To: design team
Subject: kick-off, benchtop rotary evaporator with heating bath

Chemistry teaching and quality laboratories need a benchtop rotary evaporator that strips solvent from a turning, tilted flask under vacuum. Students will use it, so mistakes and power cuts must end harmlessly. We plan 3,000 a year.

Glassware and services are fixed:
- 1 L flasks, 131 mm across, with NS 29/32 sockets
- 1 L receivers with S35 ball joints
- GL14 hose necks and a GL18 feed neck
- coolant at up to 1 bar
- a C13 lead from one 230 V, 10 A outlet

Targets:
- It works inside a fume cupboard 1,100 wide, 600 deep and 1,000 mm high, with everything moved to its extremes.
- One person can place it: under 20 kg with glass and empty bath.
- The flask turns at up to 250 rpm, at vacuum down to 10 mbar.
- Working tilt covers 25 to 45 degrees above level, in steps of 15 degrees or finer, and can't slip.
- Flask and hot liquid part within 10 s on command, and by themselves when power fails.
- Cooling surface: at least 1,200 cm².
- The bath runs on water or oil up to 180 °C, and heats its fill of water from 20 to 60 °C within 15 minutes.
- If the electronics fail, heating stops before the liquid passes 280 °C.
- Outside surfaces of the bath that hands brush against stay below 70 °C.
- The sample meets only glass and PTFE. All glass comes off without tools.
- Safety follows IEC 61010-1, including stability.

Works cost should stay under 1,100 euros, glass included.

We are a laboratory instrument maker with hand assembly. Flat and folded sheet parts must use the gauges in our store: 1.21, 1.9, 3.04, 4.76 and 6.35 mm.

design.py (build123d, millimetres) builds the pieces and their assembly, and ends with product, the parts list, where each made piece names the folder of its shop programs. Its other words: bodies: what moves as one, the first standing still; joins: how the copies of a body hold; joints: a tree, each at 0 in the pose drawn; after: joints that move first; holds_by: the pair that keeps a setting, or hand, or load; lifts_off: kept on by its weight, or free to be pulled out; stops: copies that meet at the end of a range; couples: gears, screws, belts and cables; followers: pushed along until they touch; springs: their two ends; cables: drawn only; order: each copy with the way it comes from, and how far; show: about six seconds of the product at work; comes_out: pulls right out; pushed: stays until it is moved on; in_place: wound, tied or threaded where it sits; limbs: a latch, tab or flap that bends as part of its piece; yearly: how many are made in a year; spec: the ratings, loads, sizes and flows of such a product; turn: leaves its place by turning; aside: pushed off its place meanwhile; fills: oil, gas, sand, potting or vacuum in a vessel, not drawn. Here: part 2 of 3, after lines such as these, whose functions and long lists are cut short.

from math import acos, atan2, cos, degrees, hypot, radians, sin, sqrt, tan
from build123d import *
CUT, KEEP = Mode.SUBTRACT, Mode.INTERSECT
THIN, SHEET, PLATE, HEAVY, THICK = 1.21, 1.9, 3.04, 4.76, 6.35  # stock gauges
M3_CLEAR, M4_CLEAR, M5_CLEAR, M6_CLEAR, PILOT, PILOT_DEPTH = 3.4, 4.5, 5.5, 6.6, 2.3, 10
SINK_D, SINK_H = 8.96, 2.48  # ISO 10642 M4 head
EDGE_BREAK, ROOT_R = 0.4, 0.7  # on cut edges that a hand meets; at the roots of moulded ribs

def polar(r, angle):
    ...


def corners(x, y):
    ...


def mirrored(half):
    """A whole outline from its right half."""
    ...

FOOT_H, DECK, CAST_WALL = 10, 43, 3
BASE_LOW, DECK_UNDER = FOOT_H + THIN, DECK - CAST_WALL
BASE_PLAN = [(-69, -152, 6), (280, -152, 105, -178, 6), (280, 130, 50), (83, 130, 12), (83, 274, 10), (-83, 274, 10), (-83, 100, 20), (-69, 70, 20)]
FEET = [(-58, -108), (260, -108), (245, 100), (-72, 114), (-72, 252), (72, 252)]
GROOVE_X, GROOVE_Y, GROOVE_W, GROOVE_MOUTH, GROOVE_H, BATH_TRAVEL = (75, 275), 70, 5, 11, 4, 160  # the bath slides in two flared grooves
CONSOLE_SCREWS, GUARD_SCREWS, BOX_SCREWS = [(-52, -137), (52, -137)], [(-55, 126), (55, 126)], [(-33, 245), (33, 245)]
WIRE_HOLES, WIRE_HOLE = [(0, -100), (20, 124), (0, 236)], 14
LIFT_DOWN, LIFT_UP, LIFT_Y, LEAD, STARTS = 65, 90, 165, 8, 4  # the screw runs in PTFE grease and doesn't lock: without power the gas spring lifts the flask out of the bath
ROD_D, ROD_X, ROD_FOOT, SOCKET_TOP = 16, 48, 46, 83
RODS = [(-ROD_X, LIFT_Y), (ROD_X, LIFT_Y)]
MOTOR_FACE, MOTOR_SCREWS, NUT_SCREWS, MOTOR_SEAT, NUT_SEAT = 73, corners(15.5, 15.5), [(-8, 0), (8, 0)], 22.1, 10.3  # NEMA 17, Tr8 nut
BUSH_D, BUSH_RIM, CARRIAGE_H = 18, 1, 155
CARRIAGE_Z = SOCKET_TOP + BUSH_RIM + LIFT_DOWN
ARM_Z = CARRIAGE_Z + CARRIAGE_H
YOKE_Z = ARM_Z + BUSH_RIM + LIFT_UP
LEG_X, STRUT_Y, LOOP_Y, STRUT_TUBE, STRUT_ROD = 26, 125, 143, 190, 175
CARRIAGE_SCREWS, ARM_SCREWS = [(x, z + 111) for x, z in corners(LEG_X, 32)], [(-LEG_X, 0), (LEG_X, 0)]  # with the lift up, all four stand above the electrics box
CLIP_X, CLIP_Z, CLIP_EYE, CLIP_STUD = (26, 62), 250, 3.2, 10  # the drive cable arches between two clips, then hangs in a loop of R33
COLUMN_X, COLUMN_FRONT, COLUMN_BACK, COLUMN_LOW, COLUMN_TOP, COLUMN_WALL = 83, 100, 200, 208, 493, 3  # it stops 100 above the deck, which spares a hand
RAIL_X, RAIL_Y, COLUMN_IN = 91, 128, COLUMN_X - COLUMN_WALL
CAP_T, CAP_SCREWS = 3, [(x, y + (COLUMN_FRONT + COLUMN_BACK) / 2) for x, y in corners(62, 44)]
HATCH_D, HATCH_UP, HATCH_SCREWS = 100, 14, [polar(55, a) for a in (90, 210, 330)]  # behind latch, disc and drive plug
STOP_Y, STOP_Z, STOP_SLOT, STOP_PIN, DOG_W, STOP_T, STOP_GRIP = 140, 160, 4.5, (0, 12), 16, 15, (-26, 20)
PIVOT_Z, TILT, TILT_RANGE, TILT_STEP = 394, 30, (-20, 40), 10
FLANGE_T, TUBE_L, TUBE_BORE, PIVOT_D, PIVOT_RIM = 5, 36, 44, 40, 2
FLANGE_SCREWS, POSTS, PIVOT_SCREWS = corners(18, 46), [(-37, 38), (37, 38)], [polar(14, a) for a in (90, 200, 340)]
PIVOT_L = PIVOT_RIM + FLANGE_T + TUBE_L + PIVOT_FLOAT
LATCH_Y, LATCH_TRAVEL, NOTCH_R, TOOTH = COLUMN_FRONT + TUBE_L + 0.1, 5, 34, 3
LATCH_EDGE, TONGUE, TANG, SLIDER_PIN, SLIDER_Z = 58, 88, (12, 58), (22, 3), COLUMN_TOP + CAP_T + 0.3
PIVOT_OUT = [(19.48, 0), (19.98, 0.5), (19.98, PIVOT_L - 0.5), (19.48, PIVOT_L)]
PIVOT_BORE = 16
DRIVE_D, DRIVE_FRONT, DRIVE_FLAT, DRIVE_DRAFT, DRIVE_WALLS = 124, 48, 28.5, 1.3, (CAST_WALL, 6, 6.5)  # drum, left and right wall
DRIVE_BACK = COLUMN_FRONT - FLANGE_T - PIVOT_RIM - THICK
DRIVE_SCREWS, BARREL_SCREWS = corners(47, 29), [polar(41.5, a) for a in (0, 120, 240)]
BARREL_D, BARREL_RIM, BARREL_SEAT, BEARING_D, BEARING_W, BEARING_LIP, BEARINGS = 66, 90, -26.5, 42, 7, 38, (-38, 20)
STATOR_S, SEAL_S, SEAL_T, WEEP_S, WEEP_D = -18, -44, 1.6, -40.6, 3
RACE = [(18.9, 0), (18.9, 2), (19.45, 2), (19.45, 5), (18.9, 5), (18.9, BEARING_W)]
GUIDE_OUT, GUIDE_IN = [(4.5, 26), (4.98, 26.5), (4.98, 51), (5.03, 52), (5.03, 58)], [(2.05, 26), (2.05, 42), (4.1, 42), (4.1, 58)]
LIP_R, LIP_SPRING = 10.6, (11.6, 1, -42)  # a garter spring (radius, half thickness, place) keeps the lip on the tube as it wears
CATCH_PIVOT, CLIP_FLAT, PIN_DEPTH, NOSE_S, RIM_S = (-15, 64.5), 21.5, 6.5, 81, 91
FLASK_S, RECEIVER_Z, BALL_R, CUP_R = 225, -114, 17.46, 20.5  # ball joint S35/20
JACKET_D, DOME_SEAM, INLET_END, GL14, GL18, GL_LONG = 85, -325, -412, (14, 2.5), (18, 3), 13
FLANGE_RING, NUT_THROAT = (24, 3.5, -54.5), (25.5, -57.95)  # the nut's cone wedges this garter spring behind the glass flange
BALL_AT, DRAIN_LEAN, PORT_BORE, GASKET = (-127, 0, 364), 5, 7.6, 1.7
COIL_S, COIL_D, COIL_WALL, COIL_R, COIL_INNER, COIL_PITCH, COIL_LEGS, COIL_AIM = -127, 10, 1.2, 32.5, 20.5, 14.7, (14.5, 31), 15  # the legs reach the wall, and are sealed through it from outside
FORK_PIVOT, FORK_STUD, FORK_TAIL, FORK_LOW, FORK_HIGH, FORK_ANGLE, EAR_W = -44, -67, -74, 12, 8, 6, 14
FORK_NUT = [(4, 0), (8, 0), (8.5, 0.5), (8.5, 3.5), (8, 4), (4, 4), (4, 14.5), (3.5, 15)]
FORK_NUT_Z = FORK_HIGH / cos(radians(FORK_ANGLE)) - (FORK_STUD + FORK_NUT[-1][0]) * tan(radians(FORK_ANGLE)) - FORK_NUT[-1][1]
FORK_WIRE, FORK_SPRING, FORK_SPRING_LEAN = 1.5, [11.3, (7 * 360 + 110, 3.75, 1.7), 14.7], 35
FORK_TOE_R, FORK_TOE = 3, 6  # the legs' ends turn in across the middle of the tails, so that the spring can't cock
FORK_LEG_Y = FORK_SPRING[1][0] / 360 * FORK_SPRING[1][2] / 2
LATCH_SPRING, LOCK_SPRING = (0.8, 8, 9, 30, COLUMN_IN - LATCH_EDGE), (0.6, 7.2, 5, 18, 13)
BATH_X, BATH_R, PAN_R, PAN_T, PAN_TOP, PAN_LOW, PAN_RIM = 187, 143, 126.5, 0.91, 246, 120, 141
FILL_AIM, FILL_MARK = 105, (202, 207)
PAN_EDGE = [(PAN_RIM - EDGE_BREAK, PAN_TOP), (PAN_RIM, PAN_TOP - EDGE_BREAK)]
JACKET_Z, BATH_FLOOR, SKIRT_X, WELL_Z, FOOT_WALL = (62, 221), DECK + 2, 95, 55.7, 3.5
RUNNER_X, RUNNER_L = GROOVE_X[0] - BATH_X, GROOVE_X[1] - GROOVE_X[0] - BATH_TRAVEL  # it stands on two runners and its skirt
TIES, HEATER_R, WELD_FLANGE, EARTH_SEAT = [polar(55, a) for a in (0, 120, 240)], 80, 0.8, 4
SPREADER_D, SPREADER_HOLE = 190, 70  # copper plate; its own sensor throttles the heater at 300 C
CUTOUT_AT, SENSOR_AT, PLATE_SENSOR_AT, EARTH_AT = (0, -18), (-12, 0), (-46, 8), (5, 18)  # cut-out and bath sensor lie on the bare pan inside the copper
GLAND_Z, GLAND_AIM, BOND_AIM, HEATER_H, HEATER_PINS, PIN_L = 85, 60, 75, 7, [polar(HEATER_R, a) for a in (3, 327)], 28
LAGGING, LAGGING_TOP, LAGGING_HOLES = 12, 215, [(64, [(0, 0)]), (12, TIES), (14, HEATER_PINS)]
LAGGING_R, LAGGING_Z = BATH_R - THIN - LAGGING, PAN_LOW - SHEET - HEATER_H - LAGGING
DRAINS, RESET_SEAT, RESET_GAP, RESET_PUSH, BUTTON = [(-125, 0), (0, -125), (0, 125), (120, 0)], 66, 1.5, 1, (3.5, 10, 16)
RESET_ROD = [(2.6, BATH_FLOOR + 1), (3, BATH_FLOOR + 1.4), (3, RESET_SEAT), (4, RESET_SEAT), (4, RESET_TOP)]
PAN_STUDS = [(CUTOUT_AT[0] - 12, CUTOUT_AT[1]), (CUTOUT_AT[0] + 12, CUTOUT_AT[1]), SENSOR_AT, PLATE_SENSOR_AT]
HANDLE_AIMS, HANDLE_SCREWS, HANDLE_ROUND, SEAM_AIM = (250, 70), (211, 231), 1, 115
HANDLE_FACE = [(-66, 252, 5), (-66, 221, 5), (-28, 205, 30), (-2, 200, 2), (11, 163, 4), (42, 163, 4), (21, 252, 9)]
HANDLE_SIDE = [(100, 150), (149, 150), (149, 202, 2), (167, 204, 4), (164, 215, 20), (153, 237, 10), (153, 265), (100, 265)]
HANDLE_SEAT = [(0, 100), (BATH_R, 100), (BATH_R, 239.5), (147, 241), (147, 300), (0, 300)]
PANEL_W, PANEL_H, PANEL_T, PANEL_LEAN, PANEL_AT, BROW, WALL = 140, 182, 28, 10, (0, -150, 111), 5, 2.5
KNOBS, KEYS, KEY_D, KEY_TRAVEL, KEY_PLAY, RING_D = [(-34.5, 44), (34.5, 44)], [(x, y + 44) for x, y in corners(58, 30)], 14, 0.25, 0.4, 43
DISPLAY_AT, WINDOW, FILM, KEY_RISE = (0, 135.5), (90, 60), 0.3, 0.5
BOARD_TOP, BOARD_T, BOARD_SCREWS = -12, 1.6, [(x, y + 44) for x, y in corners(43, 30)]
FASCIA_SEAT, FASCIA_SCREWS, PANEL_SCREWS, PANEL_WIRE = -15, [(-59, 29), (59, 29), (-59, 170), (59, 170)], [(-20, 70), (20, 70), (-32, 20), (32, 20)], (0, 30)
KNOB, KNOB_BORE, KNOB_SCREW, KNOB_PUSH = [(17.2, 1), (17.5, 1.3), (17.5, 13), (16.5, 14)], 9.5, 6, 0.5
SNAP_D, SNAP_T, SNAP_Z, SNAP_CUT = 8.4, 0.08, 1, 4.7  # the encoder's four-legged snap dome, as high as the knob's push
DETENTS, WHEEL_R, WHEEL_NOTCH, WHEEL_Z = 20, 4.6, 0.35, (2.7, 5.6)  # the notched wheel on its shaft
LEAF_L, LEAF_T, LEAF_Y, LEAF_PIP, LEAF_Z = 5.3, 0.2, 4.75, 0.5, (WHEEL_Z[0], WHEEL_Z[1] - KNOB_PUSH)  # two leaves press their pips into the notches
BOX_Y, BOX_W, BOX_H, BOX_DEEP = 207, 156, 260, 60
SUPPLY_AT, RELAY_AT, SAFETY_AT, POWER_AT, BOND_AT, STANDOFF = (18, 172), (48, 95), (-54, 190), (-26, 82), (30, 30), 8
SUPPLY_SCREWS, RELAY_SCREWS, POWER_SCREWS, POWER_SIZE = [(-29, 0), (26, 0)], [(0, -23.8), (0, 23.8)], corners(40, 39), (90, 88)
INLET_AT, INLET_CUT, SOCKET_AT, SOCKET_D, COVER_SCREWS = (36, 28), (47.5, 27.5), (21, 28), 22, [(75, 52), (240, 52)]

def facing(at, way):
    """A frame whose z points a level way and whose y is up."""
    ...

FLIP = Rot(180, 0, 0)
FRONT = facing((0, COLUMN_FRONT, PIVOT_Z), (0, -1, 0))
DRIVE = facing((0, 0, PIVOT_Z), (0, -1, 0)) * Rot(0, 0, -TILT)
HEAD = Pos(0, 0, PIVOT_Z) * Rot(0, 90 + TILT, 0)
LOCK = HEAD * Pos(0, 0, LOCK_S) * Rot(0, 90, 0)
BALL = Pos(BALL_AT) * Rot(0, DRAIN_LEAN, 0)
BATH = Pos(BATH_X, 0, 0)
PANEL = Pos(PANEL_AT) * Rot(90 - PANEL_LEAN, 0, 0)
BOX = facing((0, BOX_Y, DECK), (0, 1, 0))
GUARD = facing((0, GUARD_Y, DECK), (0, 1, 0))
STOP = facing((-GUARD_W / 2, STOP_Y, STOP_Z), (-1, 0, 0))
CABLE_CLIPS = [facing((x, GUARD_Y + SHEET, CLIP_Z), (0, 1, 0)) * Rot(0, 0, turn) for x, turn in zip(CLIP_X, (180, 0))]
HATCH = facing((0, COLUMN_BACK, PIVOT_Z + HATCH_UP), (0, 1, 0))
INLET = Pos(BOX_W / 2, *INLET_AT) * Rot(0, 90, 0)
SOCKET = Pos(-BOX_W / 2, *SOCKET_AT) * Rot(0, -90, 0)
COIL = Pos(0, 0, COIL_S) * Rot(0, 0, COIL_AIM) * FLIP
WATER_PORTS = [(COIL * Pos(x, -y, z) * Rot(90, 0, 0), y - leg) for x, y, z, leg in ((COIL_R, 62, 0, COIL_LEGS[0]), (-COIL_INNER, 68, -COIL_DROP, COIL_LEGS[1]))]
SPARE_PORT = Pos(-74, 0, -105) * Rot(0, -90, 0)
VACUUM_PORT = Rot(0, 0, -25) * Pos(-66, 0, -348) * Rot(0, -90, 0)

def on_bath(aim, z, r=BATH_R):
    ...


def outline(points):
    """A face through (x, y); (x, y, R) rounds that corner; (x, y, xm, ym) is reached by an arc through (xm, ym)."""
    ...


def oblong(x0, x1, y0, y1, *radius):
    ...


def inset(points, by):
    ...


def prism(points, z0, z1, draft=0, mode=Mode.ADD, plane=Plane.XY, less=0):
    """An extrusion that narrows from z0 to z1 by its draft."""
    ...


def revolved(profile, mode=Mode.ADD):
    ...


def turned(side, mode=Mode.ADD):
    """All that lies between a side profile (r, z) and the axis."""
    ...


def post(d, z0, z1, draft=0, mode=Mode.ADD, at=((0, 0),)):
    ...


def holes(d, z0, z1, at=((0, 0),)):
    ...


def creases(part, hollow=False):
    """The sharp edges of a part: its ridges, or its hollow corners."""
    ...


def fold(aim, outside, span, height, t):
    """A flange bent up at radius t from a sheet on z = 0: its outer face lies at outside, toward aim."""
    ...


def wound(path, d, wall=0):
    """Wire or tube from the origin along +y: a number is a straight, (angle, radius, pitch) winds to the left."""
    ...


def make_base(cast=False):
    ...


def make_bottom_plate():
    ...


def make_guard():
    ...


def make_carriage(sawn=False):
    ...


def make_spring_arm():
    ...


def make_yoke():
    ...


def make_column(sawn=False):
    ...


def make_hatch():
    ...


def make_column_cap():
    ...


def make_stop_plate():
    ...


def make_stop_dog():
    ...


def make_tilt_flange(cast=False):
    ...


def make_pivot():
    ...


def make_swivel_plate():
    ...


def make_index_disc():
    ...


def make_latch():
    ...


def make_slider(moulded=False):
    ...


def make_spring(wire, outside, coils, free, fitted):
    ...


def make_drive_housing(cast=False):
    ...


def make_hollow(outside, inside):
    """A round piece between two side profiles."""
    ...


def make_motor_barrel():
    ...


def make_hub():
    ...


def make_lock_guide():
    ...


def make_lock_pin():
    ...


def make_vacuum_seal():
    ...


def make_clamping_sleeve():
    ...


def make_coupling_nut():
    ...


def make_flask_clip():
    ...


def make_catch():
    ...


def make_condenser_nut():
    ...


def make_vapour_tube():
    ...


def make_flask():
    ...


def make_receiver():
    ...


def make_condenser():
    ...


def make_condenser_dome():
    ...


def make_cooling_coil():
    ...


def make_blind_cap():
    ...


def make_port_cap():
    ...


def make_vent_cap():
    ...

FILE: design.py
def fork(half, pivot, seat):
    """A fork with two ears; pivot is the rivet's place along it and above its inner face."""
    x, z = pivot[0], pivot[1] + SHEET
    with BuildPart() as piece:
        side = [(FORK_TAIL, half, 5), (-32, half, 4), (-17, 23, 12), (22, 23, 3)]
        prism(side + [(p[0], -p[1], p[2]) for p in reversed(side)], 0, SHEET)
        prism(seat, 0, SHEET, mode=CUT)
        for way in (-1, 1):
            fold(90 * way, half + 2 * SHEET, (-way * x - EAR_W / 2, -way * x + EAR_W / 2), z + 5, SHEET)
        fillet(piece.edges().filter_by(Axis.Y).group_by(Axis.Z)[-1], 5)
        holes(3.2, -15, 15, [Pos(x, 0, z) * Rot(90, 0, 0)])
    return piece.part


def make_lower_fork():
    r = sqrt(CUP_R**2 - FORK_LOW**2)
    with BuildPart() as lower:
        add(fork(9.2, (FORK_PIVOT, FORK_LOW), [(0, r), (0, -r, -r, 0), (25, -r), (25, r)]))
        holes(4, 0, SHEET, [(FORK_STUD, 0)])
    return lower.part


def make_upper_fork():
    r, (x, rise) = sqrt(BALL_R**2 - FORK_HIGH**2), polar(FORK_PIVOT, -FORK_ANGLE)
    return fork(7, (x, FORK_HIGH + rise), [polar(r, 80), (*polar(r, -80), -r, 0), (25, -17), (25, 17)])


def make_fork_nut():
    with BuildPart() as nut:
        turned(FORK_NUT[1:])
        holes(4, 0, FORK_NUT[-1][1])
    return nut.part


def make_fork_spring():
    (lower, (angle, r, _), upper), bend = FORK_SPRING, (0, FORK_TOE_R, -FORK_TOE_R)
    toe = Wire([Edge.make_tangent_arc((0, 0, 0), (0, 1, 0), bend), Edge.make_line(bend, Vector(bend) - (0, 0, FORK_TOE))])
    with BuildPart() as spring:
        wound(FORK_SPRING, FORK_WIRE)
        with Locations(FLIP, Pos(-r, lower, 2 * FORK_LEG_Y) * Rot(0, 0, angle) * Pos(r, upper)):
            add(Solid.sweep(Plane.XZ * Face(Wire.make_circle(FORK_WIRE / 2)), toe), clean=False)
    return spring.part


# Bath
def pan_side(out, rim=PAN_RIM):
    """The pan's wet side, or with out its underside, from the axis to the rim."""
    return [(0, PAN_LOW + PAN_T - out), (PAN_R + out, PAN_LOW + PAN_T - out, 30 + out), (PAN_R + out, PAN_TOP - out, 6 - out), (rim, PAN_TOP - out)]


def make_pan():
    with BuildPart() as pan:
        revolved(pan_side(0)[:-1] + PAN_EDGE + pan_side(PAN_T)[::-1])
        add(Rot(0, 0, FILL_AIM) * Solid.revolve(Plane.XZ * outline(oblong(PAN_R - 1, PAN_R + 0.15, *FILL_MARK)), 10, Axis.Z), mode=CUT)  # the fill mark is etched, not embossed
    return pan.part


def make_heat_spreader():
    with BuildPart() as plate:
        post(SPREADER_D, 0, SHEET)
        for d, places in ((SPREADER_HOLE, [(0, 0)]), (10, TIES), (6, [PLATE_SENSOR_AT])):
            holes(d, 0, SHEET, places)
    return plate.part


def make_bath_rim(moulded=False):
    seat, band, inside = PAN_TOP - PAN_T, JACKET_Z[1], BATH_R - THIN - 0.8
    with BuildPart() as rim:
        revolved([(133, seat), (PAN_RIM + 0.4, seat), (PAN_RIM + 0.5, PAN_TOP), (143.5, PAN_TOP), (145.5, 242.5), (145.5, 241.5), (BATH_R, 241.5), (BATH_R - 0.2, band),
                  (inside, band), (inside - 0.2, band - 5), (139.3, band - 5), (139, seat - 2.5, 1), (133, seat - 2.5)])
        if not moulded:
            holes(M3_CLEAR, 1, -5, [on_bath(a, HANDLE_SCREWS[1]) for a in HANDLE_AIMS])
    return rim.part


JACKET_HOLES = [(M3_CLEAR, a, HANDLE_SCREWS[0]) for a in HANDLE_AIMS] + [(16.2, GLAND_AIM, GLAND_Z), (M4_CLEAR, BOND_AIM, GLAND_Z)]


def make_bath_jacket():
    with BuildPart() as jacket:
        post(2 * BATH_R, *JACKET_Z)
        holes(2 * (BATH_R - THIN), *JACKET_Z)
        for d, aim, z in JACKET_HOLES:
            holes(d, 1, -3, [on_bath(aim, z)])
    return jacket.part


def make_wall_lagging():
    with BuildPart() as lagging:
        revolved(oblong(LAGGING_R, LAGGING_R + LAGGING, LAGGING_Z, LAGGING_TOP))
    return lagging.part


def make_floor_lagging():
    with BuildPart() as lagging:
        post(2 * LAGGING_R - 1, 0, LAGGING)
        for d, places in LAGGING_HOLES:
            holes(d, 0, LAGGING, places)
    return lagging.part


def make_reset_rod():
    with BuildPart() as rod:
        turned(RESET_ROD)
    return rod.part


def foot_body(wall=0):
    with BuildPart() as body:
        post(2 * (BATH_R - wall), JACKET_Z[0], wall, 1)
        prism([(-150, -1), (SKIRT_X + wall + 1, -1), (SKIRT_X + wall, BATH_FLOOR + wall, 1 + wall), (-150, BATH_FLOOR + wall)], -150, 150, mode=CUT, plane=Plane.XZ)
        post(15 + 2 * wall, BATH_FLOOR, WELL_Z + wall, 2, CUT, TIES)
    return body.part


def make_bath_foot():
    inside = BATH_R - THIN - 0.8
    with BuildPart() as room:
        add(foot_body(FOOT_WALL))
        fillet(creases(room.part).filter_by_position(Axis.Z, 0, WELL_Z), FOOT_WALL / 2)
    with BuildPart() as foot:
        add(foot_body())
        add(room.part, mode=CUT)
        revolved([(BATH_R - FOOT_WALL, JACKET_Z[0]), (inside, JACKET_Z[0]), (inside - 0.2, JACKET_Z[0] + 4), (BATH_R - FOOT_WALL + 0.1, JACKET_Z[0] + 4)])
        with Locations((RUNNER_X, -GROOVE_Y), (RUNNER_X, GROOVE_Y)):
            prism(oblong(0, RUNNER_L, -1.7, 1.7), BATH_FLOOR, DECK - GROOVE_H, 2)
        holes(5, WELL_Z, WELL_Z + FOOT_WALL, TIES)
        post(11.4, BATH_FLOOR, RESET_SEAT, 1, at=[CUTOUT_AT])  # guides the reset rod, which a pen pushes from below
        fillet(creases(foot.part, hollow=True), ROOT_R)
        post(6.9, RESET_SEAT, BATH_FLOOR, 0.6, CUT, [CUTOUT_AT])
        for x, y in DRAINS:
            floor = BATH_FLOOR * (x < SKIRT_X)
            post(4.4, floor + FOOT_WALL, floor, 3, CUT, [(x, y)])
    return foot.part


def handle_body(wall=0):
    with BuildPart() as body:
        add(Solid.revolve(Plane.XZ * inset(HANDLE_SIDE, wall), 360, Axis.Z))
        prism(HANDLE_FACE, 122, 170, 1, KEEP, Plane.XZ, wall)
    return body.part


def make_handle():
    bosses = [on_bath(270, z) for z in HANDLE_SCREWS]
    with BuildPart() as room:
        add(handle_body(WALL))
        post(7, 25, 0, 1, CUT, bosses)
        fillet(creases(room.part).filter_by_position(Axis.Y, -170, -130), HANDLE_ROUND)
    with BuildPart() as handle:
        add(handle_body())
        post(3.5, -1.5, 1, 20, at=[facing((x, -sqrt(165**2 - x**2), 210.5 - x / 12), (0, -1, 0)) for x in range(-24, 9, 4)])  # grip pips
        add(room.part, mode=CUT)
        revolved(HANDLE_SEAT, CUT)
        for boss, depth in zip(bosses, (19, 10)):
            post(PILOT + 0.1, 0, depth, 0.6, CUT, [boss])
    return handle.part


# Controls
def on_panel(up, out):
    return tuple((PANEL * Pos(0, up, out)).position)[1:]


def console_bodies(wall=0):
    """The step under the panel, and the back that it leans on."""
    low, rest = DECK - 10, on_panel(80, -PANEL_T)
    with BuildPart() as back:
        prism([(-128, low), (-79, low), (-97, rest[1], 4), (*rest, 4), on_panel(-12, -PANEL_T)], -50, 50, plane=Plane.YZ, less=wall)
        prism(oblong(-46, 46, -150, -60), low, 200, 1.5, KEEP, less=wall)
        split(bisect_by=Plane.XY.offset(DECK))
    with BuildPart() as body:
        prism([(-188, low), (-117, low), on_panel(-0.3, -PANEL_T - 3), on_panel(-0.3, 0), (-153, 63, WALL / 2)], -80, 110, plane=Plane.YZ, less=wall)
        prism([(-90, low), (98.5, low), (66, 125), (-90, 125)], 100, 200, mode=KEEP, plane=Plane.XZ, less=wall)
        prism(BASE_PLAN, DECK, 200, 0.6, KEEP, less=wall + 1)
        post(11 + 2 * wall, 115, DECK + WALL - wall, 0.7, CUT, CONSOLE_SCREWS)  # screw wells under the panel
    return body.part, back.part


def make_console(moulded=False):
    with BuildPart() as room:
        for body in console_bodies(WALL):
            add(body.fillet(WALL / 2, creases(body).filter_by_position(Axis.Z, DECK + 1, 200)))
        prism(oblong(-46, 46, -130, -112), DECK - 10, 103, 1.5, less=WALL)
        for x, up in PANEL_SCREWS:
            y, z = on_panel(up, -PANEL_T)
            half = 2.9 + (190 - z) / 100  # 5.8 wide at the screw
            prism(oblong(x - half, x + half, y - 5, y + (25 if up > 40 else 8)), 190, z - 6, 0.6, CUT)
    with BuildPart() as console:
        add(console_bodies())
        fillet(creases(console.part, hollow=True).filter_by_position(Axis.Y, -130, 0), WALL / 2)
        add(room.part, mode=CUT)
        roots = creases(console.part, hollow=True).filter_by(Axis.X, reverse=True)
        for low, high in ((115, 160), (160, 200)):  # lower and upper screw ribs
            fillet(roots.filter_by_position(Axis.Z, low, high), ROOT_R)
        holes(5, DECK, DECK + WALL, CONSOLE_SCREWS)
        prism([(-160, 106.5), (-149.6, 106.5), (-149.4, 115), (-160, 115)], -80, 80, mode=CUT, plane=Plane.YZ)  # step under the panel
        for x0, x1 in ((-61, -43), (48, 66)):  # two catch marks, open at the top
            prism(oblong(x0, x1, -160, -149.4), 107, 100, 2, CUT)
        if not moulded:
            with Locations(PANEL):
                holes(PILOT, -PANEL_T, -PANEL_T - PILOT_DEPTH, PANEL_SCREWS)
                holes(12, -PANEL_T, -PANEL_T - 4, [PANEL_WIRE])
    return console.part


PANEL_PLAN, FILM_PLAN = (oblong(edge - PANEL_W / 2, PANEL_W / 2 - edge, edge, PANEL_H - edge, 4 - edge) for edge in (0, 0.3))
FILM_WINDOW = [(DISPLAY_AT[0] + x, DISPLAY_AT[1] + y, 2) for x, y in corners(WINDOW[0] / 2 - 3, WINDOW[1] / 2 - 3)]  # the film laps the cover glass


def make_panel_housing():
    with BuildPart() as housing:
        prism(PANEL_PLAN, 0, -PANEL_T, 1)
        fillet(housing.edges().group_by(Axis.Z)[0], 3)  # clears the console's rounded corner
        prism(oblong(0.5 - PANEL_W / 2, PANEL_W / 2 - 0.5, PANEL_H - 10, PANEL_H + BROW, 3), 0, -WALL, 1)
        prism(PANEL_PLAN, 0, WALL - PANEL_T, 1, CUT, less=2)
        post(12, -PANEL_T, FASCIA_SEAT, 1, at=FASCIA_SCREWS)
        fillet(creases(housing.part, hollow=True).filter_by(Plane.XY), WALL / 2)
        post(8, -PANEL_T, FASCIA_SEAT - 2, 1, CUT, FASCIA_SCREWS)
        holes(M3_CLEAR, -PANEL_T, FASCIA_SEAT, FASCIA_SCREWS + PANEL_SCREWS)
        holes(12, -PANEL_T, FASCIA_SEAT, [PANEL_WIRE])
    return housing.part


def make_fascia():
    with BuildPart() as fascia:
        prism(PANEL_PLAN, -WALL, 0, 1, less=2.4)
        for at, end in ((BOARD_SCREWS, BOARD_TOP), (FASCIA_SCREWS, FASCIA_SEAT)):
            post(6.4, -WALL, end, 0.7, at=at)
            post(PILOT + 0.1, end, -WALL, 0.6, CUT, at)
        with Locations(DISPLAY_AT):
            prism(oblong(-WINDOW[0] / 2, WINDOW[0] / 2, -WINDOW[1] / 2, WINDOW[1] / 2, 1.5), 0, -WALL, 10, CUT)
        holes(RING_D + 0.3, 0, -WALL, KNOBS)
        holes(KEY_D + 0.5, 0, -WALL, KEYS)
    return fascia.part


def make_overlay():
    """A polyester film that closes the front over the keys and the fascia's seam."""
    with BuildPart() as overlay:
        prism(FILM_PLAN, 0, FILM)
        prism(FILM_WINDOW, 0, FILM, mode=CUT)
        holes(RING_D - 1, 0, FILM, KNOBS)
        for z, mode in ((FILM, Mode.ADD), (0, CUT)):
            post(KEY_D + 2 * KEY_RISE, z, z + KEY_RISE, 45, mode, KEYS)
    return overlay.part


def make_light_ring():
    with BuildPart() as ring:
        revolved([(4, -WALL), (19.5, -WALL), (19.6, -4), (23, -4), (23, -WALL), (RING_D / 2, -WALL), (RING_D / 2 - 0.1, 0), (18.5, 0), (18.3, -0.8), (4, -0.8)])
    return ring.part


def make_key():
    with BuildPart() as key:
        turned([(8, -4), (8, -WALL - KEY_PLAY), (KEY_D / 2, -WALL - KEY_PLAY), (KEY_D / 2 - 0.1, KEY_RISE, 0.5)])
        post(10.6, -4, -1.8, 2, CUT)
        post(3.4, -1.8, BOARD_TOP + 5, 1)
    return key.part


def make_knob():
    with BuildPart() as knob:
        turned(KNOB)
        turned([(3, 1), (3, KNOB_BORE), (0, KNOB_BORE + 1.8)], CUT)
        holes(4, 0, 18, [Pos(0, 0, KNOB_SCREW) * Rot(90, 0, 0)])
    return knob.part


def make_panel_board():
    with BuildPart() as board:
        prism(oblong(-65, 65, 6, 90, 2), 0, BOARD_T)
        for x, y in FASCIA_SCREWS[:2]:
            prism(oblong(x * 0.92, x * 1.2, y - 4.5, y + 4.5, 2), 0, BOARD_T, mode=CUT)
        holes(3.2, 0, BOARD_T, BOARD_SCREWS)
        with BuildSketch(), Locations(*KNOBS), Locations((0, -5.6), (0, 5.6)):  # for the encoders' lugs
            SlotOverall(2.8, 1.5)
        extrude(amount=BOARD_T, mode=CUT)
    return board.part


def make_power_board():
    with BuildPart() as board:
        prism([(*p, 2) for p in corners(POWER_SIZE[0] / 2, POWER_SIZE[1] / 2)], 0, BOARD_T)
        holes(3.2, 0, BOARD_T, POWER_SCREWS)
    return board.part

def make_box_chassis():
    with BuildPart() as box:
        prism(oblong(2 * SHEET - BOX_W / 2, BOX_W / 2 - 2 * SHEET, 0, BOX_H), 0, SHEET)
        for aim, span in ((0, (0, BOX_H)), (180, (-BOX_H, 0))):
            fold(aim, BOX_W / 2, span, BOX_DEEP, SHEET)
        prism(oblong(-62, 62, 0, 3 * SHEET), 0, SHEET, mode=CUT)
        prism(oblong(-60, 60, 2 * SHEET, 3 * SHEET), 0, SHEET)
        fold(270, 0, (-60, 60), 48, SHEET)
        for d, places in ((5, BOX_SCREWS), (WIRE_HOLE + 11, WIRE_HOLES[2:])):
            holes(d, 0, SHEET, [Pos(x, 0, y - BOX_Y) * Rot(-90, 0, 0) for x, y in places])
        for d, middle, places in ((M3_CLEAR, SUPPLY_AT, SUPPLY_SCREWS), (4, RELAY_AT, RELAY_SCREWS), (4, SAFETY_AT, RELAY_SCREWS), (4.2, POWER_AT, POWER_SCREWS), (4, BOND_AT, [(0, 0)])):
            with Locations(middle):
                holes(d, 0, SHEET, places)
        with Locations(INLET):
            prism(corners(INLET_CUT[1] / 2, INLET_CUT[0] / 2), 0, -SHEET, mode=CUT)  # C14 inlet with switch
        holes(SOCKET_D + 0.3, 0, -SHEET, [SOCKET])
        holes(4.2, -BOX_W / 2, BOX_W / 2, [Pos(0, *p) * Rot(0, 90, 0) for p in COVER_SCREWS])
    return box.part


COVER_X, COVER_OUT, COVER_BOND = BOX_W / 2 + SHEET + 0.1, BOX_DEEP + 2 * SHEET, (0, 14)


def make_box_cover():
    with BuildPart() as cover:
        prism(oblong(2 * SHEET - COVER_X, COVER_X - 2 * SHEET, 0.5, BOX_H - SHEET), 0, SHEET)
        for aim, span in ((0, (66, BOX_H - 6)), (180, (6 - BOX_H, -66))):
            fold(aim, COVER_X, span, 19, SHEET)
        fold(90, BOX_H + SHEET, (2 * SHEET - COVER_X, COVER_X - 2 * SHEET), COVER_OUT, SHEET)
        holes(M3_CLEAR, -COVER_X, COVER_X, [Pos(0, y, COVER_OUT - z) * Rot(0, 90, 0) for y, z in COVER_SCREWS])
        holes(4, 0, SHEET, [COVER_BOND])
        with BuildSketch(), Locations((0, 50), (0, 232)), GridLocations(10, 0, 11, 1):
            SlotOverall(30, 3, rotation=90)
        extrude(amount=SHEET, mode=CUT)
    return cover.part


# Bought parts
def make_round(*steps, bore=0):
    """Steps of (diameter, from, to) on one axis, with a bore through."""
    with BuildPart() as part:
        for step in steps:
            post(*step)
        if bore:
            holes(bore, -500, 500)
    return part.part


def make_hexagon(flats, z0, z1, bore=0):
    with BuildPart() as part:
        prism([polar(flats / sqrt(3), a) for a in range(0, 360, 60)], z0, z1)
        if bore:
            holes(bore, z0, z1)
    return part.part


def make_pan_screw(d, length, head, high):
    with BuildPart() as screw:
        turned([(d / 2, -length), (d / 2, 0), (head / 2, 0), (head / 2, high, high / 2)])
        with Locations((0, 0, high)), PolarLocations(0, 2, angular_range=180):
            Box(head / 2, 0.8, high, mode=CUT)
    return screw.part


def make_socket_screw(d, length, head, key):
    with BuildPart() as screw:
        turned([(d / 2, -length), (d / 2, 0), (head / 2, 0), (head / 2, d, 0.5)])
        add(make_hexagon(key, d / 2, d), mode=CUT)
    return screw.part


def make_sunk_screw():
    with BuildPart() as screw:
        turned([(2, -12), (2, -SINK_H), (SINK_D / 2, 0)])
        add(make_hexagon(2.5, -1.8, 0), mode=CUT)
    return screw.part


def make_wing_screw():
    with BuildPart() as screw:
        post(5, -77, 0)
        post(8, -2, 0)
        turned([(6, 0), (9.5, 2, 1), (9.5, 5, 1), (5.5, 9)])
        prism(oblong(-13, 13, -5.5, 5.5, 4), 5, 19, 2)
    return screw.part


def make_wing_nut():
    with BuildPart() as nut:
        post(8, 0, 5.2, 9)
        prism(mirrored([(3.5, 1.8), (10, 9.2), (6.8, 10.4), (2.5, 5.2)]), -0.8, 0.8, plane=Plane.XZ)
        holes(4, 0, 5.2)
    return nut.part


def make_lock_nut():
    with BuildPart() as nut:
        add(make_hexagon(8, 0, 4.7))
        post(7.5, 4.7, 6.2, 20)
        holes(5, 0, 6.2)
    return nut.part


def make_guide_rod():
    with BuildPart() as rod:
        post(ROD_D - 0.02, ROD_FOOT, YOKE_Z)
        chamfer(rod.edges().filter_by(GeomType.CIRCLE), 0.5)
        holes(6, ROD_FOOT, ROD_FOOT + 16)
        holes(6, YOKE_Z, YOKE_Z - 16)
    return rod.part


def make_lift_motor():
    with BuildPart() as motor:
        prism(corners(21.15, 21.15), -60, 0)
        chamfer(motor.edges().filter_by(Axis.Z), 4.5)
        post(22, 0, 2)
        holes(8.2, 2, -7)
        holes(3, 0, -4.5, MOTOR_SCREWS)
    return motor.part


def make_lift_nut():
    with BuildPart() as nut:
        add(make_round((10.2, -5, 10), (22, -3.5, 0), bore=8))
        holes(3.5, -3.5, 0, NUT_SCREWS)
    return nut.part


def make_strut_tube():
    with BuildPart() as tube:
        turned([(7.5, -STRUT_TUBE, 1.5), (7.5, 0, 2), (2.5, 0), (2.5, 11)])
        holes(6.2, -STRUT_TUBE, -6)
    return tube.part


def make_shoulder_screw():
    with BuildPart() as screw:
        add(make_round((4, -6, 0), (5.5, 0, 3.3), (8.5, 3.3, 6.3)))
        add(make_hexagon(3, 4.1, 6.3), mode=CUT)
    return screw.part


def make_foot():
    return make_hollow([(8.5, 0), (10, FOOT_H)], [(4.5, 0), (4.5, FOOT_H - 3), (2.2, FOOT_H - 3), (2.2, FOOT_H)])


def make_block(x, y, high, *posts):
    with BuildPart() as part:
        prism(corners(x / 2, y / 2), 0, high)
        for step in posts:
            post(*step)
    return part.part


def make_display():
    with BuildPart() as display:
        add(make_block(96, 66, 6))
        prism(corners(WINDOW[0] / 2 - 1, WINDOW[1] / 2 - 1), 0, -WALL)  # cover glass
    return display.part


def make_encoder():
    with BuildPart() as body:
        add(make_block(12, 13.2, 6.5, (7, 6.5, 11.5)))
        holes(6.05, SNAP_Z, 11.5)
        holes(SNAP_D + 0.2, SNAP_Z, WHEEL_Z[0])
        prism(corners(LEAF_L, 5.9), WHEEL_Z[0] - KNOB_PUSH, WHEEL_Z[1], mode=CUT)
        with PolarLocations(0, 2):  # slits hold the leaves' roots
            add(make_detent_spring(), mode=CUT)
    return body.part


def make_encoder_shaft():
    with BuildPart() as shaft:
        post(5.96, WHEEL_Z[1], 21.5)
        prism([polar(WHEEL_R - WHEEL_NOTCH * (k % 2 == 0), k * 180 / DETENTS) for k in range(2 * DETENTS)], *WHEEL_Z)
        post(1.5, SNAP_Z + KNOB_PUSH + SNAP_T, WHEEL_Z[0])  # stands on the dome
        prism(oblong(-4, 4, -4, -1.5), 14.5, 21.5, mode=CUT)
    return shaft.part


def make_encoder_dome():
    r, rise = SNAP_D / 2, KNOB_PUSH
    with BuildPart() as dome:
        revolved([(0, rise), (r, 0, r / 2, 0.75 * rise), (r, SNAP_T), (0, rise + SNAP_T, r / 2, 0.75 * rise + SNAP_T)])
        holes(SNAP_CUT, 0, 1, corners(3.5, 3.5))
    return dome.part


def make_detent_spring():
    root, outer, inner = -LEAF_L - 0.5, LEAF_PIP, LEAF_PIP - LEAF_T
    with BuildPart() as spring, Locations((0, LEAF_Y)):
        prism([(root, 0), (-outer, 0), (outer, 0, 0, -outer), (inner, 0), (-inner, 0, 0, -inner), (-inner, LEAF_T, 0.15), (root, LEAF_T)], *LEAF_Z)
    return spring.part


def make_key_switch():
    with BuildPart() as body:
        prism(corners(3, 3), 0, 3.5)
        holes(3.6, 3.5, 2 - KEY_TRAVEL)
    return body.part


def make_supply():
    with BuildPart() as supply:
        prism(corners(49.5, 41), 0, 30)
        prism(oblong(-49.5, -32.5, -41, 41), 17, 30, mode=CUT)
        post(6.5, 17, 19.5, at=[(-41, y) for y in SUPPLY_TERMINALS])
        holes(3, 0, 5, SUPPLY_SCREWS)
    return supply.part


SUPPLY_TERMINALS, RELAY_TERMINALS, SAFETY_TERMINALS = (-33, -23.5, -14, -4.5, 5), corners(12.7, 24.3), corners(7, 11)


def make_relay():
    with BuildPart() as relay:
        prism([(*p, 2) for p in corners(22.5, 30)], 0, 20)
        post(8, 20, 23, at=RELAY_TERMINALS)
        holes(13, 3, 23, RELAY_SCREWS)
        holes(M4_CLEAR, 0, 3, RELAY_SCREWS)
    return relay.part


def make_safety_relay():
    with BuildPart() as relay:
        prism(corners(13.7, 16), 0, 28)
        prism(oblong(-6, 6, -29, 29, 4), 0, 3)
        holes(M4_CLEAR, 0, 3, RELAY_SCREWS)
        with Locations(*SAFETY_TERMINALS):
            prism(corners(3.15, 0.4), 28, 36)
    return relay.part


def make_inlet():
    with BuildPart() as inlet:
        prism([(*p, 2) for p in corners(15.5, 25.75)], 0, 3)
        prism(corners(INLET_CUT[1] / 2 - 0.2, INLET_CUT[0] / 2 - 0.2), 0, -24)
        prism(corners(INLET_CUT[1] / 2 + 0.6, 4), -SHEET, -8, 8)  # snaps
        prism(mirrored([(12.3, -21.8), (12.3, -10.2), (7.3, -5.2)]), 3, -13.5, mode=CUT)
        prism(oblong(-8.8, 8.8, 7.7, 20.3), 3, 6, 10)  # rocker
        prism(oblong(-12, 12, -3.7, 4.3), 3, 3.6)  # fuse drawer
        with Locations((-7, -15.5), (7, -15.5), (0, -11.5)):
            prism(corners(1, 2), -32, 1.5)
    return inlet.part


def make_cable_clip():
    with BuildPart() as clip:
        prism(oblong(0, CLIP_STUD + 5, -5, 5), 0, 2.4)
        holes(4.4, 0, 2.4, [(CLIP_STUD, 0)])
        with Locations(Pos(0, 0, CLIP_EYE) * Rot(90, 0, 0)):
            post(2 * CLIP_EYE, -5, 5)
            holes(4, -5, 5)
    return clip.part


def make_weld_stud(d, length):
    return make_round((d + 1.5, 0, WELD_FLANGE), (d, 0, length))


def make_heater():
    with BuildPart() as heater:
        add(Solid.revolve(Plane.XZ * outline([(HEATER_R - 4, 0), (HEATER_R - 4, -HEATER_H, 3), (HEATER_R + 4, -HEATER_H, 3), (HEATER_R + 4, 0)]), 330, Axis.Z))
        post(3, -6, -PIN_L, at=HEATER_PINS)
    return heater.part


def make_cutout():
    with BuildPart() as cutout:
        prism(oblong(-17, 17, -5, 5, 4), WELD_FLANGE, WELD_FLANGE + 0.8)
        post(16, 0, 13)
        holes(BUTTON[0] + 0.1, BUTTON[1] - RESET_PUSH, 13)
        with Locations((0, -6), (0, 6)):
            prism(corners(3.15, 0.4), 13, 22)
        holes(M3_CLEAR, 0, 2, [(-12, 0), (12, 0)])
    return cutout.part


def make_lug(bore):
    with BuildPart() as lug:
        post(8, 0, 0.8)
        prism(oblong(0, 8, -2, 2), 0, 0.8)
        prism(oblong(7, 17, -2, 2), 0, 4)
        holes(bore, 0, 1)
    return lug.part


def make_garter(r, half, s):
    with BuildPart() as ring, Locations((0, 0, s)):
        Torus(r, half)
    return ring.part


if __name__ == "__main__":
    pan_m3, pan_m3_long, pan_m4, tapping = make_pan_screw(3, 6, 5.6, 2.4), make_pan_screw(3, 10, 5.6, 2.4), make_pan_screw(4, 10, 8, 3.1), make_pan_screw(2.9, 9.5, 5.5, 2.4)
    cap_m5, cap_m5_long, cap_m6, sunk = make_socket_screw(5, 10, 8.5, 4), make_socket_screw(5, 16, 8.5, 4), make_socket_screw(6, 16, 10, 5), make_sunk_screw()
    nut_m3, nut_m4, lug = make_hexagon(5.5, 0, 2.4, 3), make_hexagon(7, 0, 3.2, 4), make_lug(4.3)
    rod_bush, foot, rod, handle, port_cap = make_round((24, 0, BUSH_RIM), (BUSH_D, 0, -16), bore=16.06), make_foot(), make_guide_rod(), make_handle(), make_port_cap()
    key, knob, light_ring = make_key(), make_knob(), make_light_ring()
    ports = [HEAD * at for at in (WATER_PORTS[0][0], WATER_PORTS[1][0], VACUUM_PORT, SPARE_PORT)]
    under_pan = lambda at, down=0: BATH * Pos(*at, PAN_LOW - down) * FLIP
    in_box = lambda middle, at, out: BOX * Pos(*middle) * Pos(*at, out)
    swivel, disc = DRIVE * Pos(0, 0, -DRIVE_BACK - THICK), FRONT * Pos(0, 0, FLANGE_T + PIVOT_RIM - PIVOT_L - PLATE)
    cover_bond = in_box(COVER_BOND, (0, 0), COVER_OUT) * FLIP
    gland, bond = BATH * on_bath(GLAND_AIM, GLAND_Z), BATH * on_bath(BOND_AIM, GLAND_Z)
    fork_spring = BALL * Pos(FORK_PIVOT, FORK_LEG_Y, 0) * Rot(90, 0, 0) * Rot(0, 0, FORK_SPRING_LEAN - 90) * Pos(FORK_SPRING[1][1], -FORK_SPRING[0], 0)
    assembly = Compound(children=[
        Pos() * make_base(),  # Base-1
        Pos(0, 0, FOOT_H) * make_bottom_plate(),  # Bottom plate-1
        *[Pos(*p) * foot for p in FEET],  # Rubber foot
        *[Pos(*p, FOOT_H - 3) * FLIP * pan_m4 for p in FEET],  # Foot screw
        *[Pos(*p, DECK) * make_round((19, 0, 1.5), (13.7, 0, -CAST_WALL), (19, -CAST_WALL, -4.5), bore=10) for p in WIRE_HOLES],  # Grommet
        Pos(0, LIFT_Y, MOTOR_FACE) * make_lift_motor(),  # Lift motor-1
        Pos(0, LIFT_Y, MOTOR_FACE) * make_round((8, -7, 200)),  # Lead screw-1
        *[Pos(x, y + LIFT_Y, MOTOR_FACE + CAST_WALL) * pan_m3 for x, y in MOTOR_SCREWS],  # Motor screw
        *[Pos(*p) * rod for p in RODS],  # Guide rod
        *[at * cap_m6 for p in RODS for at in (Pos(*p, DECK_UNDER) * FLIP, Pos(*p, YOKE_Z + PLATE))],  # Rod screw
        Pos(0, LIFT_Y, YOKE_Z) * make_yoke(),  # Yoke-1
        GUARD * make_guard(),  # Guard-1
        *[Pos(*p, DECK + t) * pan_m4 for at, t in ((GUARD_SCREWS, SHEET), (BOX_SCREWS, SHEET), (CONSOLE_SCREWS, WALL)) for p in at],  # Deck screw
        Pos(0, LIFT_Y, CARRIAGE_Z) * make_carriage(),  # Carriage-1
        *[at * rod_bush for p in RODS for at in (Pos(*p, CARRIAGE_Z) * FLIP, Pos(*p, CARRIAGE_Z + CARRIAGE_H))],  # Rod bush
        Pos(0, LIFT_Y, CARRIAGE_Z) * make_lift_nut(),  # Lift nut-1
        *[Pos(x, LIFT_Y, CARRIAGE_Z - 3.5) * FLIP * pan_m3_long for x, _ in NUT_SCREWS],  # Lift nut screw
        Pos(0, LIFT_Y, ARM_Z) * make_spring_arm(),  # Spring arm-1
        *[Pos(x, LIFT_Y, ARM_Z + HEAVY) * cap_m5_long for x, _ in ARM_SCREWS],  # Arm screw
        Pos(0, STRUT_Y, DECK) * make_round((5, -8, 0), (6, 0, STRUT_ROD)),  # Gas spring rod-1
        Pos(0, STRUT_Y, ARM_Z) * make_strut_tube(),  # Gas spring tube-1
        Pos(0, STRUT_Y, ARM_Z + HEAVY) * make_lock_nut(),  # Arm nut-1
        Pos(0, LOOP_Y, ARM_Z) * make_round((11, -18, 0), (8, 0, 14)),  # Drive socket-1
        Pos(0, LOOP_Y, ARM_Z + HEAVY) * make_hexagon(11, 0, 3, 8),  # Drive socket nut-1
        Pos(0, LOOP_Y, ARM_Z) * make_hollow([(5, 8.5), (5, 30), (3.5, 40)], [(4, 8.5), (4, 14)]),  # Drive plug-1
        *[at * make_cable_clip() for at in CABLE_CLIPS],  # Cable clip
        *[at * Pos(CLIP_STUD, 0, -SHEET) * make_round((4, 0, 10)) for at in CABLE_CLIPS],  # Clip stud
        *[at * Pos(CLIP_STUD, 0, 2.4) * nut_m4 for at in CABLE_CLIPS],  # Clip nut
        Pos() * make_column(),  # Column-1
        *[facing((x, COLUMN_BACK, CARRIAGE_Z + z), (0, 1, 0)) * pan_m4 for x, z in CARRIAGE_SCREWS],  # Carriage screw
        HATCH * make_hatch(),  # Hatch-1
        *[HATCH * Pos(*p, THIN) * pan_m3 for p in HATCH_SCREWS],  # Hatch screw
        Pos(0, 0, COLUMN_TOP) * make_column_cap(),  # Column cap-1
        *[Pos(*p, COLUMN_TOP + CAP_T) * sunk for p in CAP_SCREWS],  # Top screw
        STOP * make_stop_plate(),  # Stop plate-1
        STOP * Pos(0, 0, -SHEET) * Rot(0, 180, 0) * make_stop_dog(),  # Stop dog-1
        STOP * Pos(*STOP_PIN, -SHEET - PLATE) * make_round((4, 0, 10)),  # Stop pin-1
        STOP * Pos(0, 0, -SHEET - PLATE) * make_round((4, 0, 25)),  # Stop stud-1
        STOP * Pos(0, 0, STOP_T) * make_wing_nut(),  # Wing nut-1
        FRONT * make_tilt_flange(),  # Tilt flange-1
        *[FRONT * Pos(*p, FLANGE_T) * sunk for p in FLANGE_SCREWS],  # Flange screw
        FRONT * Pos(0, 0, FLANGE_T) * make_round((52, 0, PIVOT_RIM), (TUBE_BORE, 0, -28), bore=PIVOT_D + 0.04),  # Pivot bush-1
        facing((PIVOT_OUT[1][0] + 77, RAIL_Y, PIVOT_Z), (1, 0, 0)) * make_wing_screw(),  # Wing screw-1
        disc * Pos(0, 0, PLATE) * make_pivot(),  # Pivot-1
        disc * make_index_disc(),  # Index disc-1
        *[disc * Pos(*p) * FLIP * cap_m5 for p in PIVOT_SCREWS],  # Disc screw
        *[at * make_round((18.5, 0, 1.5), (PIVOT_BORE + 0.08, 0, -THICK), bore=13) for at in (disc * FLIP, swivel * Pos(0, 0, THICK))],  # Cable bush
        swivel * make_swivel_plate(),  # Swivel plate-1
        *[FRONT * Pos(*p, FLANGE_T + PIVOT_RIM + THICK) * cap_m5_long for p in PIVOT_SCREWS],  # Swivel screw
        *[swivel * Pos(*p) * FLIP * sunk for p in DRIVE_SCREWS],  # Housing screw
        facing((0, LATCH_Y + PLATE, PIVOT_Z), (0, -1, 0)) * make_latch(),  # Latch-1
        *[FRONT * Pos(*p, -TUBE_L) * FLIP * make_shoulder_screw() for p in POSTS],  # Shoulder screw
        facing((LATCH_EDGE, LATCH_Y + PLATE / 2, PIVOT_Z + TONGUE), (1, 0, 0)) * make_spring(*LATCH_SPRING),  # Latch spring-1
        Pos(0, LATCH_Y + PLATE / 2, SLIDER_Z) * make_slider(),  # Slider-1
        facing((SLIDER_PIN[0], LATCH_Y, SLIDER_Z + SLIDER_PIN[1]), (0, 1, 0)) * make_round((3, 0, 10), bore=1.8),  # Slider pin-1
        DRIVE * make_drive_housing(),  # Drive housing-1
        HEAD * make_motor_barrel(),  # Motor barrel-1
        *[HEAD * Pos(*p, -DRIVE_FLAT) * FLIP * pan_m3 for p in BARREL_SCREWS],  # Barrel screw
        HEAD * Pos(0, 0, STATOR_S) * make_round((60, 0, 10), (56.4, -4.5, 17), bore=43),  # Drive stator-1
        HEAD * Pos(0, 0, STATOR_S) * make_round((41.8, -2, 12), bore=33),  # Drive rotor-1
        HEAD * make_hub(),  # Hub-1
        *[HEAD * Pos(0, 0, s) * make_hollow([(BEARING_D / 2, 0), (BEARING_D / 2, BEARING_W)], RACE) for s in BEARINGS],  # Bearing outer ring
        *[HEAD * Pos(0, 0, s) * make_hollow([(16.9, 0), (16.9, 2), (19.4, 2), (19.4, 5), (16.9, 5), (16.9, BEARING_W)], [(15, 0), (15, BEARING_W)]) for s in BEARINGS],  # Bearing inner ring
        LOCK * make_lock_guide(),  # Lock guide-1
        LOCK * make_lock_pin(),  # Lock pin-1
        LOCK * Pos(0, 0, GUIDE_IN[1][1]) * make_spring(*LOCK_SPRING),  # Lock spring-1
        LOCK * Pos(0, 0, GUIDE_IN[0][1] - 0.6) * make_round((7, 0, 0.6), bore=3.2),  # Lock clip-1
        HEAD * make_vapour_tube(),  # Vapour tube-1
        HEAD * make_clamping_sleeve(),  # Clamping sleeve-1
        HEAD * make_coupling_nut(),  # Coupling nut-1
        HEAD * make_flask_clip(),  # Flask clip-1
        HEAD * make_catch(),  # Catch-1
        *[HEAD * Pos(CATCH_PIVOT[0], 0, CATCH_PIVOT[1]) * Rot(a, 0, 0) * Pos(0, 0, CLIP_FLAT - PIN_DEPTH) * make_round((4, 0, 10)) for a in (-90, 90)],  # Catch pin
        HEAD * make_flask(),  # Flask-1
        HEAD * make_vacuum_seal(),  # Vacuum seal-1
        HEAD * make_garter(*LIP_SPRING),  # Lip spring-1
        HEAD * make_condenser(),  # Condenser-1
        HEAD * make_condenser_dome(),  # Condenser dome-1
        HEAD * COIL * Pos(COIL_R, -COIL_LEGS[0], 0) * make_cooling_coil(),  # Cooling coil-1
        HEAD * make_garter(*FLANGE_RING),  # Flange ring-1
        HEAD * make_condenser_nut(),  # Condenser nut-1
        *[at * port_cap for at in ports[:3]],  # Port cap
        ports[3] * make_blind_cap(),  # Blind cap-1
        *[at * make_round((13.6, 0, 2), bore=PORT_BORE) for at in ports[:3]],  # Port gasket
        ports[3] * make_round((13.6, 0, 2)),  # Port blank-1
        HEAD * Pos(0, 0, INLET_END) * FLIP * make_vent_cap(),  # Vent cap-1
        HEAD * Pos(0, 0, INLET_END - GASKET) * make_round((18.1, 0, 2)),  # Vent liner-1
        BALL * make_receiver(),  # Receiver-1
        BALL * Pos(0, 0, -FORK_LOW - SHEET) * make_lower_fork(),  # Lower fork-1
        BALL * Rot(0, FORK_ANGLE, 0) * Pos(0, 0, FORK_HIGH + SHEET) * FLIP * make_upper_fork(),  # Upper fork-1
        BALL * Pos(FORK_PIVOT, -13, 0) * Rot(90, 0, 0) * make_round((5.2, 0, 1.8), (3, 0, -26), (5.2, -26, -27.8)),  # Fork rivet-1
        fork_spring * make_fork_spring(),  # Fork spring-1
        BALL * Pos(FORK_STUD, 0, -FORK_LOW - SHEET) * make_round((4, 0, 20)),  # Fork stud-1
        BALL * Pos(FORK_STUD, 0, FORK_NUT_Z) * make_fork_nut(),  # Fork nut-1
        BATH * make_pan(),  # Pan-1
        BATH * make_bath_rim(),  # Bath rim-1
        BATH * make_bath_jacket(),  # Bath jacket-1
        BATH * make_bath_foot(),  # Bath foot-1
        *[BATH * Rot(0, 0, a - 270) * handle for a in HANDLE_AIMS],  # Handle
        *[BATH * on_bath(a, z, r) * FLIP * make_pan_screw(2.9, 13, 5.5, 2.4) for a in HANDLE_AIMS for z, r in zip(HANDLE_SCREWS, (BATH_R - THIN, 139.1))],  # Handle screw
        BATH * Pos(0, 0, PAN_LOW - SHEET) * make_heat_spreader(),  # Heat spreader-1
        BATH * Pos(0, 0, PAN_LOW - SHEET) * make_heater(),  # Heater-1
        under_pan(CUTOUT_AT) * make_cutout(),  # Cut-out-1
        under_pan(CUTOUT_AT) * make_round(BUTTON),  # Reset button-1
        BATH * Pos(*CUTOUT_AT) * make_reset_rod(),  # Reset rod-1
        BATH * make_wall_lagging(),  # Wall lagging-1
        BATH * Pos(0, 0, LAGGING_Z) * make_floor_lagging(),  # Floor lagging-1
        *[BATH * Pos(*p, LAGGING_Z) * make_round((22, 0, -0.4), bore=7.95) for p in TIES],  # Lagging washer
        under_pan(PLATE_SENSOR_AT, SHEET) * make_lug(3.2),  # Plate sensor-1
        under_pan(SENSOR_AT, WELD_FLANGE) * make_lug(3.2),  # Bath sensor-1
        *[under_pan(p) * make_weld_stud(3, 8) for p in PAN_STUDS],  # Pan stud
        *[under_pan(p, seat + 0.8) * nut_m3 for p, seat in zip(PAN_STUDS, (WELD_FLANGE, WELD_FLANGE, WELD_FLANGE, SHEET))],  # Pan nut
        under_pan(EARTH_AT) * make_weld_stud(4, 10),  # Earth stud-1
        under_pan(EARTH_AT, WELD_FLANGE) * nut_m4,  # Seat nut-1
        *[under_pan(p) * make_weld_stud(4, 70) for p in TIES],  # Tie stud
        *[under_pan(p, WELD_FLANGE) * make_round((8, 0, 60), bore=4.3) for p in TIES],  # Tie spacer
        *[BATH * Pos(*p, WELL_Z) * FLIP * nut_m4 for p in TIES],  # Tie nut
        bond * pan_m4,  # Earth screw-1
        bond * Pos(0, 0, -THIN - 0.05) * make_round((8, 0, -0.5), bore=4.3),  # Toothed washer-1
        *[at * lug for at in (under_pan(EARTH_AT, EARTH_SEAT), bond * Pos(0, 0, -THIN - 0.55) * FLIP * Rot(0, 0, 90), in_box(BOND_AT, (0, 0), SHEET), cover_bond * Pos(0, 0, SHEET))],  # Earth lug
        *[at * nut_m4 for at in (under_pan(EARTH_AT, EARTH_SEAT + 0.8), bond * Pos(0, 0, -THIN - 1.35) * FLIP, in_box(BOND_AT, (0, 0), SHEET + 0.8), cover_bond * Pos(0, 0, SHEET + 0.8))],  # Earth nut
        gland * make_round((16, -8, 0), (21, 0, 5), (19, 5, 22), bore=8),  # Gland-1
        gland * Pos(0, 0, -THIN - 0.45) * FLIP * make_hexagon(20, 0, 4, 16),  # Gland nut-1
        Pos() * make_console(),  # Console-1
        PANEL * make_panel_housing(),  # Panel housing-1
        *[PANEL * Pos(*p, WALL - PANEL_T) * tapping for p in PANEL_SCREWS],  # Panel screw
        PANEL * make_fascia(),  # Fascia-1
        *[PANEL * Pos(*p, FASCIA_SEAT - 2) * FLIP * tapping for p in FASCIA_SCREWS],  # Fascia screw
        PANEL * Pos(*DISPLAY_AT, -WALL) * FLIP * make_display(),  # Display-1
        PANEL * make_overlay(),  # Overlay-1
        PANEL * Pos(0, 0, BOARD_TOP - BOARD_T) * make_panel_board(),  # Panel board-1
        *[PANEL * Pos(*p, BOARD_TOP - BOARD_T) * FLIP * tapping for p in BOARD_SCREWS],  # Board screw
        *[PANEL * Pos(*p) * light_ring for p in KNOBS],  # Light ring
        *[PANEL * Pos(*p, BOARD_TOP) * make_encoder() for p in KNOBS],  # Encoder
        *[PANEL * Pos(*p, BOARD_TOP) * make_encoder_shaft() for p in KNOBS],  # Encoder shaft
        *[PANEL * Pos(*p, BOARD_TOP + SNAP_Z) * make_encoder_dome() for p in KNOBS],  # Encoder dome
        *[PANEL * Pos(*p, BOARD_TOP) * Rot(0, 0, a) * make_detent_spring() for p in KNOBS for a in (0, 180)],  # Detent spring
        *[PANEL * Pos(*p) * knob for p in KNOBS],  # Knob
        *[PANEL * Pos(x, y - 11.5, KNOB_SCREW) * Rot(90, 0, 0) * make_round((4, 0, -10)) for x, y in KNOBS],  # Knob set screw
        *[PANEL * Pos(*p) * key for p in KEYS],  # Key
        *[PANEL * Pos(*p, BOARD_TOP) * make_key_switch() for p in KEYS],  # Key switch
        *[PANEL * Pos(*p, BOARD_TOP) * make_round((3.5, 2, 5)) for p in KEYS],  # Key plunger

        BOX * make_box_chassis(),  # Box chassis-1
        BOX * Pos(0, 0, COVER_OUT) * Rot(0, 180, 0) * make_box_cover(),  # Box cover-1
        *[BOX * Pos(side * COVER_X, *p) * Rot(0, side * 90, 0) * pan_m3 for side in (-1, 1) for p in COVER_SCREWS],  # Cover screw
